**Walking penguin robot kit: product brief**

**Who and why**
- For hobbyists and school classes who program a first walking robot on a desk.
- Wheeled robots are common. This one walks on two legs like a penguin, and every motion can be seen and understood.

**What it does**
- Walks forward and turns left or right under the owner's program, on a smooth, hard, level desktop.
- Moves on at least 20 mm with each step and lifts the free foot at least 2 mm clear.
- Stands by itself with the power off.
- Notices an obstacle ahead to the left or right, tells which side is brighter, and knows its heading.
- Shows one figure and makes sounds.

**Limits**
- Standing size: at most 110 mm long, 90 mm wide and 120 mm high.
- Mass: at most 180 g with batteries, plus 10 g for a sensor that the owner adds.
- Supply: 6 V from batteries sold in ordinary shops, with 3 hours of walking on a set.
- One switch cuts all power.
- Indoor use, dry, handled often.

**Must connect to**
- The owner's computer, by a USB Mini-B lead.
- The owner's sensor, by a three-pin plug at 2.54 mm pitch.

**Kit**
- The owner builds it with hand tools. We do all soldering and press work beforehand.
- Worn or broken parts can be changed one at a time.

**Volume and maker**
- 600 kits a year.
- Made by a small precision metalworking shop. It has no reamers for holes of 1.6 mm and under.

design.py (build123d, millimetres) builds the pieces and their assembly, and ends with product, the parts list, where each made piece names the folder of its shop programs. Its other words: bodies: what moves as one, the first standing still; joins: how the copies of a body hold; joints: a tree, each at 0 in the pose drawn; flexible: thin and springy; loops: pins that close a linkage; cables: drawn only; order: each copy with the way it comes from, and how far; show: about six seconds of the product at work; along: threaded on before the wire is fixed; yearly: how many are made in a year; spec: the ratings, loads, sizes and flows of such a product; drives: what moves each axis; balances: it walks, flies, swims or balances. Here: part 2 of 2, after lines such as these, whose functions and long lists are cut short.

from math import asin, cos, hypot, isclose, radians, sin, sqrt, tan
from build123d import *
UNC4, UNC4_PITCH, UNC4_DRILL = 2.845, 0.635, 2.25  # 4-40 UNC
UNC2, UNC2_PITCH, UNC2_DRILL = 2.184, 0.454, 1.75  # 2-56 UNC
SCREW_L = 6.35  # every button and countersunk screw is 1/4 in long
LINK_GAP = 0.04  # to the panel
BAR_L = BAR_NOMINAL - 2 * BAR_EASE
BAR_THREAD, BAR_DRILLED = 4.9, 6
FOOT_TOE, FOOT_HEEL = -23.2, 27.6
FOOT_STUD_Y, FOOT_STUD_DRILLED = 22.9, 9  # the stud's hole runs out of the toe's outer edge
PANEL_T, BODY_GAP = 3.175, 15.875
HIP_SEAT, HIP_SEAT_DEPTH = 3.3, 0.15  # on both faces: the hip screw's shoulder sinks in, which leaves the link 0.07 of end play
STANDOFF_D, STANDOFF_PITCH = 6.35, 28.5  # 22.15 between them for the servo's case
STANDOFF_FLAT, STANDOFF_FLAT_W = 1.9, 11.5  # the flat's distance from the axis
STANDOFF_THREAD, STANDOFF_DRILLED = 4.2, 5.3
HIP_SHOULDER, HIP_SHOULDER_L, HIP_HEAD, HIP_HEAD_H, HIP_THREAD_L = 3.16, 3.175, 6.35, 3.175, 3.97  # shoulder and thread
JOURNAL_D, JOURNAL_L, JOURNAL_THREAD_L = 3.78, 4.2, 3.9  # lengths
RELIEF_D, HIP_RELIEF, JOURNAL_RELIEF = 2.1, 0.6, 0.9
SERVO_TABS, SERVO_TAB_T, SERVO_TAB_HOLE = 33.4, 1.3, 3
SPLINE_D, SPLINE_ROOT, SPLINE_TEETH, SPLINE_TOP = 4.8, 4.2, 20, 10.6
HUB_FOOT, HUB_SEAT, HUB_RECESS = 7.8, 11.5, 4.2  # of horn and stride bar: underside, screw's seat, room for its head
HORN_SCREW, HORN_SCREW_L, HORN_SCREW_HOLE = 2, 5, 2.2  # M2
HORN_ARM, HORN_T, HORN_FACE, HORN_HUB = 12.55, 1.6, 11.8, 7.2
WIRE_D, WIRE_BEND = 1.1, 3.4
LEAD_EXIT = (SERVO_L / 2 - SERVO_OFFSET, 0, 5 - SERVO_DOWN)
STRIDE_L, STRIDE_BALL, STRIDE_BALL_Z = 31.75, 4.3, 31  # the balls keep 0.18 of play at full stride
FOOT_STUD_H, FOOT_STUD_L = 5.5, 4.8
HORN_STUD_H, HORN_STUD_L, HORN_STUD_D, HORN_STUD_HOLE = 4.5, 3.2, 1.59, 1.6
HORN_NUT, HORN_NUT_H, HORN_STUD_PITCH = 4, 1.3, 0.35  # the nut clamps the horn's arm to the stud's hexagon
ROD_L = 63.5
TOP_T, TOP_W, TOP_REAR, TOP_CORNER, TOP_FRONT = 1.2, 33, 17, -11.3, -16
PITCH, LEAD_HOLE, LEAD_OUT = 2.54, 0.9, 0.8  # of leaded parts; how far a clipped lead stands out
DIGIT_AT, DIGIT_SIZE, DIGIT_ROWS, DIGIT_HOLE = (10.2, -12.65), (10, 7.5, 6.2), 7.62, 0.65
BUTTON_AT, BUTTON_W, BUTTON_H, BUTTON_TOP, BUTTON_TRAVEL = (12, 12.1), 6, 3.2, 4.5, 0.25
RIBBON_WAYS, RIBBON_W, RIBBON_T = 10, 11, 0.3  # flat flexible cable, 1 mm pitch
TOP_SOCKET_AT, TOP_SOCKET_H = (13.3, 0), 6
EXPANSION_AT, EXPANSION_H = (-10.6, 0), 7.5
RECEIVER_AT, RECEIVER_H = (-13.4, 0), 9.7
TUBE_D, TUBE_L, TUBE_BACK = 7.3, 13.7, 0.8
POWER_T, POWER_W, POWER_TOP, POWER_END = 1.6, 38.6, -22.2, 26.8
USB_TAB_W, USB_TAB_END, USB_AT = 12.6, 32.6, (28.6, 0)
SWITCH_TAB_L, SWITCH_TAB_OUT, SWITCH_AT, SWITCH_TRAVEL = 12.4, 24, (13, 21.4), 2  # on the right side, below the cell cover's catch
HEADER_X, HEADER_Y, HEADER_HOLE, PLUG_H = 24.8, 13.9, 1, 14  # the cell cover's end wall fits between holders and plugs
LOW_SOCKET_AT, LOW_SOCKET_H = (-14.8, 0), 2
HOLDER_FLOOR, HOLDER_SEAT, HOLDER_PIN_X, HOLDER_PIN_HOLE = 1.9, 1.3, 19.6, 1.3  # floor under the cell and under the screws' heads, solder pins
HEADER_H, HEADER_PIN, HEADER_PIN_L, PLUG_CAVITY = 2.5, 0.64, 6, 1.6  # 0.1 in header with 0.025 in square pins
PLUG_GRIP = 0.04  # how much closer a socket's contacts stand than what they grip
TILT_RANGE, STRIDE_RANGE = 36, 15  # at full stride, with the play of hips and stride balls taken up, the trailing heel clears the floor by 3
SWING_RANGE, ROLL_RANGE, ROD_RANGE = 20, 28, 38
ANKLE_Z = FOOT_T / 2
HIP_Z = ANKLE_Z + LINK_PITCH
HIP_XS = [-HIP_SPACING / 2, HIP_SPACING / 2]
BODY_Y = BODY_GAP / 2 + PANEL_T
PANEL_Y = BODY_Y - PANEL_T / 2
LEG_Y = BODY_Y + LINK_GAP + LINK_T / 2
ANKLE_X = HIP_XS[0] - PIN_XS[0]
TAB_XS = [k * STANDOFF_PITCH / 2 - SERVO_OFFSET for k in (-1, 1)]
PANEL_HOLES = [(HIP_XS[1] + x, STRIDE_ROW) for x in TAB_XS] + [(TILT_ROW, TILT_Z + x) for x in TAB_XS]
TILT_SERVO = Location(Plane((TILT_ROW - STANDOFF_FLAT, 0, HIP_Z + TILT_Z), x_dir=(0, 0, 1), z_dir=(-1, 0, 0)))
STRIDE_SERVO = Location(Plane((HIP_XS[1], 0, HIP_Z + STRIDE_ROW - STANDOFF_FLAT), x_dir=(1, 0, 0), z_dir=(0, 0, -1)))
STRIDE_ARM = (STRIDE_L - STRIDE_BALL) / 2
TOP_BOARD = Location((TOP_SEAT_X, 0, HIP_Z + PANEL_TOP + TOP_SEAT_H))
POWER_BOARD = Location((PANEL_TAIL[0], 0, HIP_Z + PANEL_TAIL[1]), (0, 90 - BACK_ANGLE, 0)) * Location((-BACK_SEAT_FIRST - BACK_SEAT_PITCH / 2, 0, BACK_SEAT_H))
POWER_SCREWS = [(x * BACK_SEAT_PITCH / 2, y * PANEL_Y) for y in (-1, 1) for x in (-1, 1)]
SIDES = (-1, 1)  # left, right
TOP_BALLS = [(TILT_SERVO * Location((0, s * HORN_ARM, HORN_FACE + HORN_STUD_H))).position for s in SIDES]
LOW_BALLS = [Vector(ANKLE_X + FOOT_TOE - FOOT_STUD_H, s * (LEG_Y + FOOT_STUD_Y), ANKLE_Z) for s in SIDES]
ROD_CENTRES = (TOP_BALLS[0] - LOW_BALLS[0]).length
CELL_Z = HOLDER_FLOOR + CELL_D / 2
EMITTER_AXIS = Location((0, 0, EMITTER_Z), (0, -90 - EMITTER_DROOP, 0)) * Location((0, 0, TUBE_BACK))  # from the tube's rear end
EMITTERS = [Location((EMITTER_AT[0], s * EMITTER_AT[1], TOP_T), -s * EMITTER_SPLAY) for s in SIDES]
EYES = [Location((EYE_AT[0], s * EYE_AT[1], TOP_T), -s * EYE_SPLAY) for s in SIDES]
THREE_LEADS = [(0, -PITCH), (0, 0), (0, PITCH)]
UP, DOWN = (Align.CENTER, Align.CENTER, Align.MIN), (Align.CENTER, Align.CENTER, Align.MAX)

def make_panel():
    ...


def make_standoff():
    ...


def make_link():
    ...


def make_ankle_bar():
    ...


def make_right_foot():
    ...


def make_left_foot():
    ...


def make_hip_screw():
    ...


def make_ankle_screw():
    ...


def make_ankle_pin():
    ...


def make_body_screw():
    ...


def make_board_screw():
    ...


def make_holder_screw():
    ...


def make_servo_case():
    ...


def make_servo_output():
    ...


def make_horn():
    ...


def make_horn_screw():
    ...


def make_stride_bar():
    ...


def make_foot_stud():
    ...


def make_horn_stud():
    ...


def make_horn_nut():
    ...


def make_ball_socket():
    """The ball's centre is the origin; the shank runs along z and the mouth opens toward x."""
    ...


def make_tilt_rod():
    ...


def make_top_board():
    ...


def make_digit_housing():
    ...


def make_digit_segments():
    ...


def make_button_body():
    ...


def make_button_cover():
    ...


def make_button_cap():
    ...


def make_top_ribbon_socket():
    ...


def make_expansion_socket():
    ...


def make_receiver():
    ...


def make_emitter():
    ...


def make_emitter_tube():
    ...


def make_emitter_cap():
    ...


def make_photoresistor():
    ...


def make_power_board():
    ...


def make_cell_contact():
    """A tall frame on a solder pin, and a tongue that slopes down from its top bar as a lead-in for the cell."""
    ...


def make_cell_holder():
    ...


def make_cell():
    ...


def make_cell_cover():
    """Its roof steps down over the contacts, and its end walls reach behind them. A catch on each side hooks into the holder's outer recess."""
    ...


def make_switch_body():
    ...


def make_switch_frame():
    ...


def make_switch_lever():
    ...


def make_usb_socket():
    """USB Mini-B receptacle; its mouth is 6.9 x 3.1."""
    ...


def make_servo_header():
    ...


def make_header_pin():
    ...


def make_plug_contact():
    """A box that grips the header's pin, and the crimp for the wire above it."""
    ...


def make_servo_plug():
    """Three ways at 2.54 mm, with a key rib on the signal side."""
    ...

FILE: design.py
def make_low_ribbon_socket():
    with BuildPart() as socket:
        Box(5, RIBBON_W + 3.5, LOW_SOCKET_H, align=DOWN)
        with Locations((-1, 0, -LOW_SOCKET_H / 2)):
            Box(4, RIBBON_W + 0.1, RIBBON_T - PLUG_GRIP, mode=Mode.SUBTRACT)
        with Locations((3, 0, 0)):  # solder tails
            with GridLocations(0, 1, 1, RIBBON_WAYS):
                Box(1.2, 0.35, 0.25, align=DOWN)
    return socket.part


def on_top(x, z):
    return (TOP_BOARD * Location((x, 0, z))).position


def on_back(x, z, y=0):
    return (POWER_BOARD * Location((x, y, z))).position


def ribbon_corners():
    """Up from the top board, over backward, between the boards and round the power board's edge."""
    arch, rear, low = 14.8, 22.6, -LOW_SOCKET_H / 2
    return [(on_top(TOP_SOCKET_AT[0], TOP_T + TOP_SOCKET_H - 4), 0), (on_top(TOP_SOCKET_AT[0], arch), 4.5), (on_top(rear, arch), 4.5), (on_top(rear, 6), 12),
            (on_back(POWER_TOP - 2.2, 5), 3), (on_back(POWER_TOP - 2.2, low), 2), (on_back(LOW_SOCKET_AT[0] + 1, low), 0)]


def make_ribbon():
    corners = ribbon_corners()
    with BuildPart() as ribbon:
        with BuildLine() as path:
            FilletPolyline(*[point for point, _ in corners], radius=[radius for _, radius in corners[1:-1]])
        with BuildSketch(Plane.XY.offset(corners[0][0].Z)):
            with Locations((corners[0][0].X, 0)):
                Rectangle(RIBBON_T, RIBBON_W)
                with GridLocations(RIBBON_T, 1, 2, RIBBON_WAYS - 1):  # the film sinks in between the conductors
                    Rectangle(0.08, 0.3, mode=Mode.SUBTRACT)
        sweep(path=path.line)
    return ribbon.part


# ---------------------------------------------------------------- Assembly

def outward(s, x, y, z):
    """A place on the left or right side whose z axis points away from the body, and whose y axis points up."""
    return Location(Plane((x, s * y, z), x_dir=(-s, 0, 0), z_dir=(0, s, 0)))


def along_rod(start, end):
    """A place at one ball whose z axis points to the other, and whose x axis points to the rear."""
    way = (end - start).normalized()
    return Location(Plane(start, x_dir=Vector(1, 0, 0) - way * way.X, z_dir=way))


def lead(corners, way):
    """One wire of a flat servo lead, in straight runs and bends. The lead lies flat in each sharp bend and fans out to its plug; way is -1, 0 or 1 across it."""
    points = [Vector(corner) for corner in corners]
    runs = [(b - a).normalized() for a, b in zip(points, points[1:])]
    across = Y
    places = [(points[0] + across * way * WIRE_D, runs[0])]
    for corner, before, after in zip(points[1:], runs, runs[1:]):
        axis, cut = before.cross(after).normalized(), WIRE_BEND * tan(radians(before.get_angle(after)) / 2)
        if before.get_angle(after) > 35:
            across = axis if axis.dot(across) > 0 else -axis
        aside = Y * way * PITCH if after is runs[-1] else across * way * WIRE_D
        places += [(corner - before * cut + aside, before), (corner + after * cut + aside, after)]
    return [["body", list(point), list(run)] for point, run in (*places, (points[-1] + Y * way * PITCH, runs[-1]))]


if __name__ == "__main__":
    panel, standoff, link, ankle_bar, ankle_pin = make_panel(), make_standoff(), make_link(), make_ankle_bar(), make_ankle_pin()
    hip_screw, ankle_screw, body_screw, board_screw, holder_screw = make_hip_screw(), make_ankle_screw(), make_body_screw(), make_board_screw(), make_holder_screw()
    servo_case, servo_output, horn_screw = make_servo_case(), make_servo_output(), make_horn_screw()
    foot_stud, horn_stud, horn_nut, ball_socket, tilt_rod = make_foot_stud(), make_horn_stud(), make_horn_nut(), make_ball_socket(), make_tilt_rod()
    emitter, emitter_tube, emitter_cap, photoresistor = make_emitter(), make_emitter_tube(), make_emitter_cap(), make_photoresistor()
    cell_holder, cell_contact, cell = make_cell_holder(), make_cell_contact(), make_cell()
    servo_header, header_pin, servo_plug, plug_contact = make_servo_header(), make_header_pin(), make_servo_plug(), make_plug_contact()

    servos = [TILT_SERVO, STRIDE_SERVO]
    ankles = [Location((ANKLE_X, s * LEG_Y, ANKLE_Z)) for s in SIDES]
    rods = [along_rod(a, b) for top, low in zip(TOP_BALLS, LOW_BALLS) for a, b in ((top, low), (low, top))]
    top, back = TOP_BOARD * Location((0, 0, TOP_T)), POWER_BOARD * Location((0, 0, POWER_T))
    holders = [back * Location((0, s * PANEL_Y)) for s in SIDES]
    headers = [back * Location((HEADER_X, s * HEADER_Y)) for s in SIDES]

    assembly = Compound(children=[
        *[Location((0, y, HIP_Z), (90, 0, 0)) * panel for y in (-BODY_GAP / 2, BODY_Y)],  # Panel
        *[servo * Location(Plane((x, 0, -STANDOFF_FLAT), x_dir=(0, 0, 1), z_dir=(0, 1, 0))) * standoff for servo in servos for x in TAB_XS],  # Standoff
        *[servo * servo_case for servo in servos],  # Servo case
        *[servo * servo_output for servo in servos],  # Servo output
        *[servo * Location((x, 0, SERVO_TAB_T)) * body_screw for servo in servos for x in TAB_XS],  # Body screw
        *[outward(s, x, BODY_Y, HIP_Z + z) * body_screw for s in SIDES for x, z in PANEL_HOLES],  # Body screw
        TILT_SERVO * make_horn(),  # Horn-1
        STRIDE_SERVO * make_stride_bar(),  # Stride bar-1
        *[servo * Location((0, 0, HUB_SEAT)) * horn_screw for servo in servos],  # Horn screw
        *[outward(s, x, BODY_Y + LINK_GAP, HIP_Z) * link for s in SIDES for x in HIP_XS],  # Leg link
        *[outward(s, x, BODY_Y - HIP_SEAT_DEPTH, HIP_Z) * hip_screw for s in SIDES for x in HIP_XS],  # Hip screw
        *[ankle * Location((0, 0, 0), (90 + s * 90, 0, 0)) * ankle_bar for ankle, s in zip(ankles, SIDES)],  # Ankle bar
        *[outward(s, x, LEG_Y, ANKLE_Z) * ankle_pin for s in SIDES for x in HIP_XS],  # Ankle pin
        ankles[0] * make_left_foot(),  # Left foot-1
        ankles[1] * make_right_foot(),  # Right foot-1
        *[ankle * Location((end * BAR_L / 2, 0, 0), (0, end * 90, 0)) * ankle_screw for ankle in ankles for end in (-1, 1)],  # Ankle screw
        *[ankle * Location((FOOT_TOE, s * FOOT_STUD_Y, 0), (0, -90, 0)) * foot_stud for ankle, s in zip(ankles, SIDES)],  # Foot stud
        *[TILT_SERVO * Location((0, s * HORN_ARM, HORN_FACE)) * horn_stud for s in SIDES],  # Horn stud
        *[TILT_SERVO * Location((0, s * HORN_ARM, HORN_FACE - HORN_T - HORN_NUT_H)) * horn_nut for s in SIDES],  # Horn nut
        *[end * ball_socket for end in rods],  # Ball socket
        *[end * Location((0, 0, ROD_CENTRES / 2)) * tilt_rod for end in rods[::2]],  # Tilt rod
        TOP_BOARD * make_top_board(),  # Top board-1
        *[top * Location((0, s * PANEL_Y)) * board_screw for s in SIDES],  # Board screw
        top * Location(DIGIT_AT) * make_digit_housing(),  # Digit housing-1
        top * Location(DIGIT_AT) * make_digit_segments(),  # Digit segments-1
        top * Location(BUTTON_AT) * make_button_body(),  # Button body-1
        top * Location(BUTTON_AT) * make_button_cover(),  # Button cover-1
        top * Location(BUTTON_AT) * make_button_cap(),  # Button cap-1
        top * Location(TOP_SOCKET_AT) * make_top_ribbon_socket(),  # Top ribbon socket-1
        top * Location(EXPANSION_AT) * make_expansion_socket(),  # Expansion socket-1
        top * Location(RECEIVER_AT) * make_receiver(),  # Receiver-1
        *[TOP_BOARD * place * emitter for place in EMITTERS],  # Emitter
        *[TOP_BOARD * place * EMITTER_AXIS * emitter_tube for place in EMITTERS],  # Emitter tube
        *[TOP_BOARD * place * EMITTER_AXIS * Location((0, 0, TUBE_L)) * emitter_cap for place in EMITTERS],  # Emitter cap
        *[TOP_BOARD * place * photoresistor for place in EYES],  # Photoresistor
        POWER_BOARD * make_power_board(),  # Power board-1
        *[holder * cell_holder for holder in holders],  # Cell holder
        *[holder * Location((0, 0, 0), turn) * cell_contact for holder in holders for turn in (0, 180)],  # Cell contact
        *[back * Location((x, y, HOLDER_SEAT)) * holder_screw for x, y in POWER_SCREWS],  # Holder screw
        *[holder * Location((0, 0, CELL_Z), (0, -s * 90, 0)) * cell for holder, s in zip(holders, SIDES)],  # Cell
        back * make_cell_cover(),  # Cell cover-1
        back * Location(SWITCH_AT) * make_switch_body(),  # Switch body-1
        back * Location(SWITCH_AT) * make_switch_frame(),  # Switch frame-1
        back * Location(SWITCH_AT) * Location((-SWITCH_TRAVEL / 2, 0)) * make_switch_lever(),  # Switch lever-1
        back * Location(USB_AT) * make_usb_socket(),  # USB socket-1
        *[header * servo_header for header in headers],  # Servo header
        *[header * Location(way) * header_pin for header in headers for way in THREE_LEADS],  # Header pin
        *[header * Location((0, 0, HEADER_H)) * servo_plug for header in headers],  # Servo plug
        *[header * Location((*way, HEADER_H)) * plug_contact for header in headers for way in THREE_LEADS],  # Plug contact
        POWER_BOARD * Location(LOW_SOCKET_AT) * make_low_ribbon_socket(),  # Low ribbon socket-1
        Location() * make_ribbon(),  # Ribbon-1
    ])


def copies(piece, *numbers):
    return [f"{piece}-{n}" for n in numbers]


def thread(male, d, pitch, start, end):
    return {"male": male, "d": d, "pitch": pitch, "from": list(start), "to": list(end)}


def put(what, way, travel=30):
    return {"put": what, "from": list(way), "travel": travel}


X, Y, Z = Vector(1, 0, 0), Vector(0, 1, 0), Vector(0, 0, 1)
OFF_BACK, DOWN_BACK = on_back(0, 1) - on_back(0, 0), on_back(1, 0) - on_back(0, 0)
ROD_WAYS = [(top - low).normalized() for top, low in zip(TOP_BALLS, LOW_BALLS)]
BEAMS = [Plane(place * EMITTER_AXIS).z_dir for place in EMITTERS]
# As the bar turns, each ball runs down its slot and slides a little across the link toward the body: so far in for each millimetre down.
BALL_DRIFT = STRIDE_ARM * (1 - cos(radians(STRIDE_RANGE))) / (hypot(HIP_Z - STRIDE_BALL_Z, STRIDE_ARM * sin(radians(STRIDE_RANGE))) - HIP_Z + STRIDE_BALL_Z)
PLUG_TOP = POWER_T + HEADER_H + PLUG_H
TILT_EXIT, STRIDE_EXIT = [(servo * Location(LEAD_EXIT)).position for servo in (TILT_SERVO, STRIDE_SERVO)]
# The leads run down inside the body and come out on either side of the USB socket, which they leave free. The stride lead's spare length is coiled.
STRIDE_LEAD = [STRIDE_EXIT, STRIDE_EXIT + X * 3.5, on_back(16.5, -3), on_back(34.5, -4, -7.8), (37, -9, 36), (49.5, -9, 32), (45, -17, 39), (34, -17, 45),
               (35, -9, 42), (49, -10, 44), on_back(HEADER_X, PLUG_TOP + 5.5, -HEADER_Y), on_back(HEADER_X, PLUG_TOP - 1.5, -HEADER_Y)]
TILT_LEAD = [TILT_EXIT, TILT_EXIT + (0, 0, 4.2), TILT_EXIT + (7, 0, 4.2), TILT_EXIT + (7, 0, -0.6), on_back(-14, -2.9), on_back(4, -2.9, 4.6), on_back(23, -2.9, 4.6),
             on_back(35, -2.9, 9.5), (47, 12, 45), on_back(HEADER_X, PLUG_TOP + 5.5, HEADER_Y), on_back(HEADER_X, PLUG_TOP - 1.5, HEADER_Y)]
WIRES = [(-1, "black plastic"), (0, "red plastic"), (1, "white plastic")]  # ground, 6 V, pulse
NAMES = ("left", "right")
SERVO = "hobby servo GWS Naro STD, plastic gears, 6 V 0.6 A, 0.17 N m"
HOLDER = "cell holder for one CR123A, 33.5 to 34.5 long, with spring contacts and solder pins"
DIGIT = "LED display, one 0.28 in digit, blue, common cathode, 5 mA"
BUTTON = "tactile switch 6 x 6 x 4.5, surface mount, 1.6 N"
SWITCH = "slide switch SPDT, 10 x 4, 2 mm travel, 30 V 2 A"
HEADER = "pin header 1x3, 2.54 mm pitch, straight, 3 A"
PLUG = "servo lead plug, 3 ways, 2.54 mm, with key rib, 3 A"  # the open header takes it either way; 6 V is the middle pin, so reversing does no harm
SWING, ROLL = {"axis": list(Y), "range": [-SWING_RANGE, SWING_RANGE]}, {"axis": list(X), "range": [-ROLL_RANGE, ROLL_RANGE]}
ALUMINIUM = {"material": "aluminium 6061-T6", "finish": "nickel"}
STAINLESS = {"material": "stainless steel 303", "finish": "stainless steel"}

product = {
    "name": "Penguin walking robot",
    "yearly": 600,
    "pieces": {
        "Panel": {"folder": "panel", **ALUMINIUM},
        "Standoff": {"folder": "standoff", **ALUMINIUM, "threads": [
            *[thread(False, UNC4, UNC4_PITCH, Z * (s * BODY_GAP / 2), Z * (s * (BODY_GAP / 2 - STANDOFF_THREAD))) for s in SIDES],
            thread(False, UNC4, UNC4_PITCH, X * STANDOFF_FLAT, X * (-STANDOFF_D / 2))]},
        "Leg link": {"folder": "leg_link", **ALUMINIUM},
        "Ankle bar": {"folder": "ankle_bar", **ALUMINIUM, "threads": [thread(False, UNC4, UNC4_PITCH, X * (s * BAR_L / 2), X * (s * (BAR_L / 2 - BAR_THREAD))) for s in SIDES]},
        "Left foot": {"folder": "left_foot", **ALUMINIUM},
        "Right foot": {"folder": "right_foot", **ALUMINIUM},
        "Ankle screw": {"folder": "ankle_screw", **STAINLESS, "threads": [thread(True, UNC4, UNC4_PITCH, Z * -JOURNAL_RELIEF, Z * -JOURNAL_THREAD_L)]},
        "Stride bar": {"folder": "stride_bar", "material": "acetal (POM)", "finish": "black plastic"},
        "Top board": {"folder": "top_board", "material": "FR4", "finish": "black plastic"},
        "Power board": {"folder": "power_board", "material": "FR4", "finish": "black plastic"},
        "Cell cover": {"folder": "cell_cover", "material": "acetal (POM)", "finish": "black plastic"},
        "Servo case": {"bought": SERVO, "material": "ABS", "finish": "black plastic", "grams": 8.3},
        "Servo output": {"bought": SERVO, "material": "acetal (POM)", "finish": "white plastic", "grams": 0.2,
                         "threads": [thread(False, HORN_SCREW, 0.4, Z * SPLINE_TOP, Z * (SPLINE_TOP - HORN_SCREW_L))]},
        "Horn": {"bought": "servo horn, two arms, 20-tooth spline", "material": "PA6", "finish": "white plastic", "grams": 0.3},
        "Horn screw": {"bought": "pan head screw M2 x 5, cross recess", "material": "steel", "finish": "nickel", "grams": 0.2,
                       "threads": [thread(True, HORN_SCREW, 0.4, Z * 0, Z * -HORN_SCREW_L)]},
        "Body screw": {"bought": "button head socket screw 4-40 x 1/4 in, stainless", "material": "stainless steel 304", "finish": "stainless steel", "grams": 0.43,
                       "threads": [thread(True, UNC4, UNC4_PITCH, Z * 0, Z * -SCREW_L)]},
        "Board screw": {"bought": "button head socket screw 2-56 x 1/4 in, stainless", "material": "stainless steel 304", "finish": "stainless steel", "grams": 0.23,
                        "threads": [thread(True, UNC2, UNC2_PITCH, Z * 0, Z * -SCREW_L)]},
        "Holder screw": {"bought": "countersunk socket screw 2-56 x 1/4 in, stainless", "material": "stainless steel 304", "finish": "stainless steel", "grams": 0.21,
                         "threads": [thread(True, UNC2, UNC2_PITCH, Z * -1.4, Z * -SCREW_L)]},
        "Hip screw": {"bought": "precision shoulder screw 1/8 x 1/8 in, 4-40, stainless", **STAINLESS, "grams": 1.1,
                      "threads": [thread(True, UNC4, UNC4_PITCH, Z * -HIP_RELIEF, Z * -HIP_THREAD_L)]},
        "Ankle pin": {"bought": "dowel pin 1/16 x 1/4 in, hardened and ground, stainless", "material": "stainless steel 420", "finish": "stainless steel", "grams": 0.1},
        "Foot stud": {"bought": "ball stud 5/32 in, 2-56", "material": "steel", "finish": "blackened steel", "grams": 0.7,
                      "threads": [thread(True, UNC2, UNC2_PITCH, Z * 0, Z * -FOOT_STUD_L)]},
        "Horn stud": {"bought": "ball stud 5/32 in, 1/16 in thread", "material": "steel", "finish": "blackened steel", "grams": 0.5,
                      "threads": [thread(True, HORN_STUD_D, HORN_STUD_PITCH, Z * 0, Z * -HORN_STUD_L)]},
        "Horn nut": {"bought": "hexagon nut, 1/16 in thread, sold with the ball stud", "material": "steel", "finish": "blackened steel", "grams": 0.12,
                     "threads": [thread(False, HORN_STUD_D, HORN_STUD_PITCH, Z * 0, Z * HORN_NUT_H)]},
        "Ball socket": {"bought": "ball link socket 5/32 in, 2-56, nylon", "material": "PA6", "finish": "#e4e6e8 plastic", "grams": 0.17},
        "Tilt rod": {"bought": "threaded rod 2-56 x 2 1/2 in, zinc plated", "material": "steel", "finish": "zinc steel", "grams": 1.5,
                     "threads": [thread(True, UNC2, -UNC2_PITCH, Z * (ROD_L / 2), Z * (-ROD_L / 2))]},
        "Digit housing": {"bought": DIGIT, "material": "PC", "finish": "white plastic", "grams": 0.6},
        "Digit segments": {"bought": DIGIT, "material": "epoxy", "finish": "#2a50ff plastic", "grams": 0.05},
        "Button body": {"bought": BUTTON, "material": "PA6", "finish": "black plastic", "grams": 0.15},
        "Button cover": {"bought": BUTTON, "material": "stainless steel 304", "finish": "stainless steel", "grams": 0.07},
        "Button cap": {"bought": BUTTON, "material": "acetal (POM)", "finish": "#58b8e8 plastic", "grams": 0.03},
        "Top ribbon socket": {"bought": "FFC connector, 10 ways, 1 mm, upright, with latch, 1 A", "material": "PBT-GF30", "finish": "#eadfce plastic", "grams": 0.5},
        "Low ribbon socket": {"bought": "FFC connector, 10 ways, 1 mm, side entry, 1 A", "material": "PBT-GF30", "finish": "#eadfce plastic", "grams": 0.3},
        "Ribbon": {"bought": "flat flexible cable, 10 ways, 1 mm pitch, 50 long, 1 A", "material": "PET", "finish": "white plastic", "grams": 0.3, "flexible": True},
        "Expansion socket": {"bought": "pin header, female 1x3, 2.54 mm pitch", "material": "PBT-GF30", "finish": "black plastic", "grams": 0.25},
        "Receiver": {"bought": "infrared receiver module, 38 kHz, 5 V 1 mA", "material": "epoxy", "finish": "black plastic", "grams": 0.35},
        "Emitter": {"bought": "infrared LED 5 mm, 940 nm, 1.3 V 20 mA", "material": "epoxy", "finish": "#55585e plastic", "grams": 0.3},
        "Emitter tube": {"bought": "LED standoff for T-1 3/4, 7.3 x 13.7, black nylon", "material": "PA6", "finish": "black plastic", "grams": 0.3},
        "Emitter cap": {"bought": "LED light shield for T-1 3/4, 7 x 5.6, black nylon", "material": "PA6", "finish": "black plastic", "grams": 0.1},
        "Photoresistor": {"bought": "photoresistor 5 mm, 10 k", "material": "ceramic", "finish": "#e6ac62 plastic", "grams": 0.2},
        "Cell holder": {"bought": HOLDER, "material": "PBT-GF30", "finish": "black plastic", "grams": 3.6},
        "Cell contact": {"bought": HOLDER, "material": "stainless spring steel 301", "finish": "nickel", "grams": 0.2, "flexible": True},
        "Cell": {"bought": "lithium cell CR123A, 3 V, 1.5 Ah", "material": "nickel steel can with filling", "finish": "white paint", "grams": 17},  # a white wrapper with bare poles
        "Switch body": {"bought": SWITCH, "material": "PA6", "finish": "red plastic", "grams": 0.4},
        "Switch frame": {"bought": SWITCH, "material": "stainless steel 304", "finish": "stainless steel", "grams": 0.3},
        "Switch lever": {"bought": SWITCH, "material": "acetal (POM)", "finish": "black plastic", "grams": 0.02},
        "USB socket": {"bought": "USB Mini-B socket, surface mount", "material": "brass", "finish": "nickel", "grams": 0.8},
        "Servo header": {"bought": HEADER, "material": "PBT-GF30", "finish": "black plastic", "grams": 0.08},
        "Header pin": {"bought": HEADER, "material": "brass", "finish": "brass", "grams": 0.04},
        "Servo plug": {"bought": PLUG, "material": "PA6", "finish": "black plastic", "grams": 0.25},
        "Plug contact": {"bought": PLUG, "material": "brass", "finish": "brass", "grams": 0.08},
    },
    "bodies": {
        "body": [],
        "horn": ["Servo output-1", "Horn-1", "Horn screw-1", *copies("Horn stud", 1, 2), *copies("Horn nut", 1, 2)],
        "stride bar": ["Servo output-2", "Stride bar-1", "Horn screw-2"],
        **{f"{side} {end} link": [f"Leg link-{2 * k + n}", f"Ankle pin-{2 * k + n}"] for k, side in enumerate(NAMES) for n, end in ((1, "front"), (2, "rear"))},
        **{f"{side} ankle": [f"Ankle bar-{k + 1}", *copies("Ankle screw", 2 * k + 1, 2 * k + 2)] for k, side in enumerate(NAMES)},
        **{f"{side} foot": [f"{side.title()} foot-1", f"Foot stud-{k + 1}"] for k, side in enumerate(NAMES)},
        **{f"{side} rod": [f"Tilt rod-{k + 1}", *copies("Ball socket", 2 * k + 1, 2 * k + 2)] for k, side in enumerate(NAMES)},
        "reset button": ["Button cap-1"],
        "switch lever": ["Switch lever-1"],
    },
    "joins": [
        *[[f"Ankle pin-{n}", f"Leg link-{n}", "press"] for n in (1, 2, 3, 4)],
        *[[part, "Top board-1", "solder"] for part in ("Digit housing-1", "Button body-1", "Top ribbon socket-1", "Expansion socket-1", "Receiver-1",
                                                       *copies("Emitter", 1, 2), *copies("Photoresistor", 1, 2))],
        *[[part, "Power board-1", "solder"] for part in ("Switch body-1", "USB socket-1", "Low ribbon socket-1",
                                                         *copies("Header pin", *range(1, 7)), *copies("Cell contact", 1, 2, 3, 4))],
        *[[f"Emitter {shield}-{n}", f"Emitter-{n}", "press"] for shield in ("tube", "cap") for n in (1, 2)],  # on the crush ribs only
        *[[f"Plug contact-{n}", f"Header pin-{n}", "press"] for n in range(1, 7)],  # spring contacts that unplug by hand
        *[[f"Ball socket-{2 * n - 1}", f"Horn stud-{n}", "snap"] for n in (1, 2)],
        *[[f"Cell contact-{n}", f"Cell-{(n + 1) // 2}", "clamp"] for n in (1, 2, 3, 4)],  # each cell is gripped end to end by two spring contacts
        *[["Ribbon-1", socket, "press"] for socket in ("Top ribbon socket-1", "Low ribbon socket-1")],  # gripped by contacts and a latch
        *[["Cell cover-1", f"Cell holder-{n}", "snap"] for n in (1, 2)],  # one catch on each holder
    ],
    "joints": [
        {"name": "tilt", "type": "hinge", "on": "body", "moves": "horn", "at": list(TILT_SERVO.position), "axis": list(X), "range": [-TILT_RANGE, TILT_RANGE]},
        {"name": "stride", "type": "hinge", "on": "body", "moves": "stride bar", "at": list(STRIDE_SERVO.position), "axis": list(Z), "range": [-STRIDE_RANGE, STRIDE_RANGE]},
        *[joint for s, side, ball, way in zip(SIDES, NAMES, TOP_BALLS, ROD_WAYS) for joint in (
            {"name": f"{side} front hip", "type": "hinge", "on": "body", "moves": f"{side} front link", "at": [HIP_XS[0], s * LEG_Y, HIP_Z], **SWING},
            {"name": f"{side} rear hip", "type": "hinge", "on": "body", "moves": f"{side} rear link", "at": [HIP_XS[1], s * LEG_Y, HIP_Z], **SWING},
            {"name": f"{side} ankle pin", "type": "hinge", "on": f"{side} rear link", "moves": f"{side} ankle", "at": [HIP_XS[1], s * LEG_Y, ANKLE_Z], **SWING},
            {"name": f"{side} foot roll", "type": "hinge", "on": f"{side} ankle", "moves": f"{side} foot", "at": [ANKLE_X, s * LEG_Y, ANKLE_Z], **ROLL},
            {"name": f"{side} rod end", "type": "ball", "on": "horn", "moves": f"{side} rod", "at": list(ball), "axis": list(way), "range": [-ROD_RANGE, ROD_RANGE]})],
        {"name": "reset", "type": "slide", "on": "body", "moves": "reset button", "at": list((TOP_BOARD * Location((*BUTTON_AT, TOP_T + BUTTON_H))).position),
         "axis": list(-Z), "range": [0, BUTTON_TRAVEL]},
        {"name": "power", "type": "slide", "on": "body", "moves": "switch lever", "at": list(on_back(SWITCH_AT[0], POWER_T + 6, SWITCH_AT[1])),
         "axis": list(DOWN_BACK), "range": [0, SWITCH_TRAVEL]},
    ],
    "loops": [loop for s, side, ball in zip(SIDES, NAMES, LOW_BALLS) for loop in (
        {"between": [f"{side} front link", f"{side} ankle"], "at": [HIP_XS[0], s * LEG_Y, ANKLE_Z], "axis": list(Y)},
        {"between": [f"{side} rear link", "stride bar"], "type": "slot", "at": [HIP_XS[1], s * STRIDE_ARM, STRIDE_BALL_Z], "axis": list(Y),
         "along": [0, s * BALL_DRIFT, 1]},
        {"between": [f"{side} rod", f"{side} foot"], "type": "ball", "at": list(ball), "axis": list(X)})],
    "drives": [{"joint": joint, "by": [f"Servo case-{n}", f"Servo output-{n}"], "rated": 0.057, "peak": 0.17, "speed": 600} for n, joint in ((1, "tilt"), (2, "stride"))],
    # It walks: the body rocks over one foot and the other leaves the floor. The gait is open-loop and statically stable, with no tilt sensor or balance control.
    "balances": True,
    # 6 V rail: two CR123A cells in series, through a 1.5 A resettable fuse, a transistor that blocks reversed cells, and the slide switch, which is the only stop.
    # It feeds both servos (0.6 A each at stall) by the headers and their leads. The USB port feeds nothing, so the cells are never charged; a TVS array guards its lines.
    # 5 V rail: a low-drop regulator on the power board, 0.1 A, to the USB bridge and through the ribbon to processor, memory, compass, digit, emitters.
    # Each servo holds its own driver and potentiometer; its pulse comes from the processor by the ribbon and the white wire. The speaker's tone comes by the ribbon too.
    "cables": [{"d": WIRE_D, "finish": colour, "through": lead(corners, way)} for corners in (STRIDE_LEAD, TILT_LEAD) for way, colour in WIRES],
    "order": [
        *[{"group": name, "steps": [{"put": [f"Servo case-{n}", f"Servo output-{n}"]}, put([f"Standoff-{2 * n - 1}"], -end), put([f"Standoff-{2 * n}"], end),
                                    put(copies("Body screw", 2 * n - 1, 2 * n), way)]} for n, name, end, way in ((1, "tilt servo", Z, -X), (2, "stride servo", X, -Z))],
        {"put": ["Panel-2"]},
        put(["@stride servo"], -Y), put(copies("Body screw", 9, 10), Y),
        put(["@tilt servo"], -Y), put(copies("Body screw", 11, 12), Y),
        put(["Panel-1"], -Y), put(copies("Body screw", 5, 6, 7, 8), -Y),
        put(["Stride bar-1"], -Z), put(["Horn screw-2"], -Z),
        # A leg is pinned in a fixture that holds both links by their hip bores, so that each dowel finds the lead-in of its link's hole.
        # Hip screws, ankle screws and foot studs are seated at 0.1 N m with removable threadlocker, which is not listed as a join
        *[step for k, (s, side) in enumerate(zip(SIDES, NAMES)) for pair in [(2 * k + 1, 2 * k + 2)] for step in (
            {"group": f"{side} leg", "steps": [{"put": [f"Ankle bar-{k + 1}"]}, put(copies("Leg link", *pair), Z), put(copies("Ankle pin", *pair), Y * s)]},
            put([f"@{side} leg"], Y * s), put(copies("Hip screw", *pair), Y * s),
            put([f"{side.title()} foot-1"], -Z), put([f"Ankle screw-{pair[0]}"], -X), put([f"Ankle screw-{pair[1]}"], X), put([f"Foot stud-{k + 1}"], -X))],
        {"group": "horn", "steps": [{"put": ["Horn-1"]}, put(copies("Horn stud", 1, 2), -X), put(copies("Horn nut", 1, 2), X)]},
        put(["@horn"], -X), put(["Horn screw-1"], -X),
        *[step for k, (side, way) in enumerate(zip(NAMES, ROD_WAYS)) for step in (
            {"group": f"{side} rod", "steps": [{"put": [f"Tilt rod-{k + 1}"]}, put([f"Ball socket-{2 * k + 1}"], way), put([f"Ball socket-{2 * k + 2}"], -way)]},
            put([f"@{side} rod"], way * way.X - X))],
        # A slotted mandrel pushes each loose emitter's flange up to the shoulder of its tube, and backs it while the cap goes on as far as the tube.
        # Only then are the leads bent and soldered; they are drawn bent throughout
        *[{"group": f"emitter {n}", "steps": [{"put": [f"Emitter tube-{n}"]}, put([f"Emitter-{n}"], -beam), put([f"Emitter cap-{n}"], beam)]} for n, beam in zip((1, 2), BEAMS)],
        {"group": "top board", "steps": [
            {"put": ["Top board-1"]}, put(["Top ribbon socket-1"], Z), put(["Button body-1", "Button cover-1", "Button cap-1"], Z), put(["Digit housing-1", "Digit segments-1"], Z),
            put(["Expansion socket-1"], Z), put(["Receiver-1"], Z), put(copies("Photoresistor", 1, 2), Z), put(["@emitter 1"], Z), put(["@emitter 2"], Z)]},
        put(["@top board"], Z), put(copies("Board screw", 1, 2), Z),
        {"group": "power board", "steps": [
            {"put": ["Power board-1"]}, put(["Low ribbon socket-1"], -OFF_BACK), put(["Ribbon-1"], -DOWN_BACK), put(["USB socket-1"], OFF_BACK),
            *[put([f"Servo header-{n}", *copies("Header pin", 3 * n - 2, 3 * n - 1, 3 * n)], OFF_BACK) for n in (1, 2)],
            put(["Switch body-1", "Switch frame-1", "Switch lever-1"], OFF_BACK),
            *[put([f"Cell holder-{n}", *copies("Cell contact", 2 * n - 1, 2 * n)], OFF_BACK) for n in (1, 2)]]},
        # The ribbon goes on with this board, is then bent up between the boards and is latched on top; it is drawn in its last shape throughout
        put(["@power board"], OFF_BACK), put(copies("Holder screw", 1, 2, 3, 4), OFF_BACK),
        # The plugs come on the servos' leads and hang there until now
        *[put([f"Servo plug-{n}", *copies("Plug contact", 3 * n - 2, 3 * n - 1, 3 * n)], OFF_BACK) for n in (1, 2)],
        put(copies("Cell", 1, 2), OFF_BACK),
        put(["Cell cover-1"], OFF_BACK),
    ],
    "show": [{"light": True, "seconds": 0.3},
             *[{"move": {"tilt": tilt * TILT_RANGE, "stride": stride * STRIDE_RANGE}, "seconds": 0.55}
               for tilt, stride in ((1, 0), (1, -1), (-1, -1), (-1, 1), (1, 1), (1, -1), (-1, -1), (-1, 1), (1, 1), (1, 0), (0, 0))]],
    "spec": {"grams": 156,
             "size": [None, 79, 107], "volts": 6, "run_hours": 3},
}
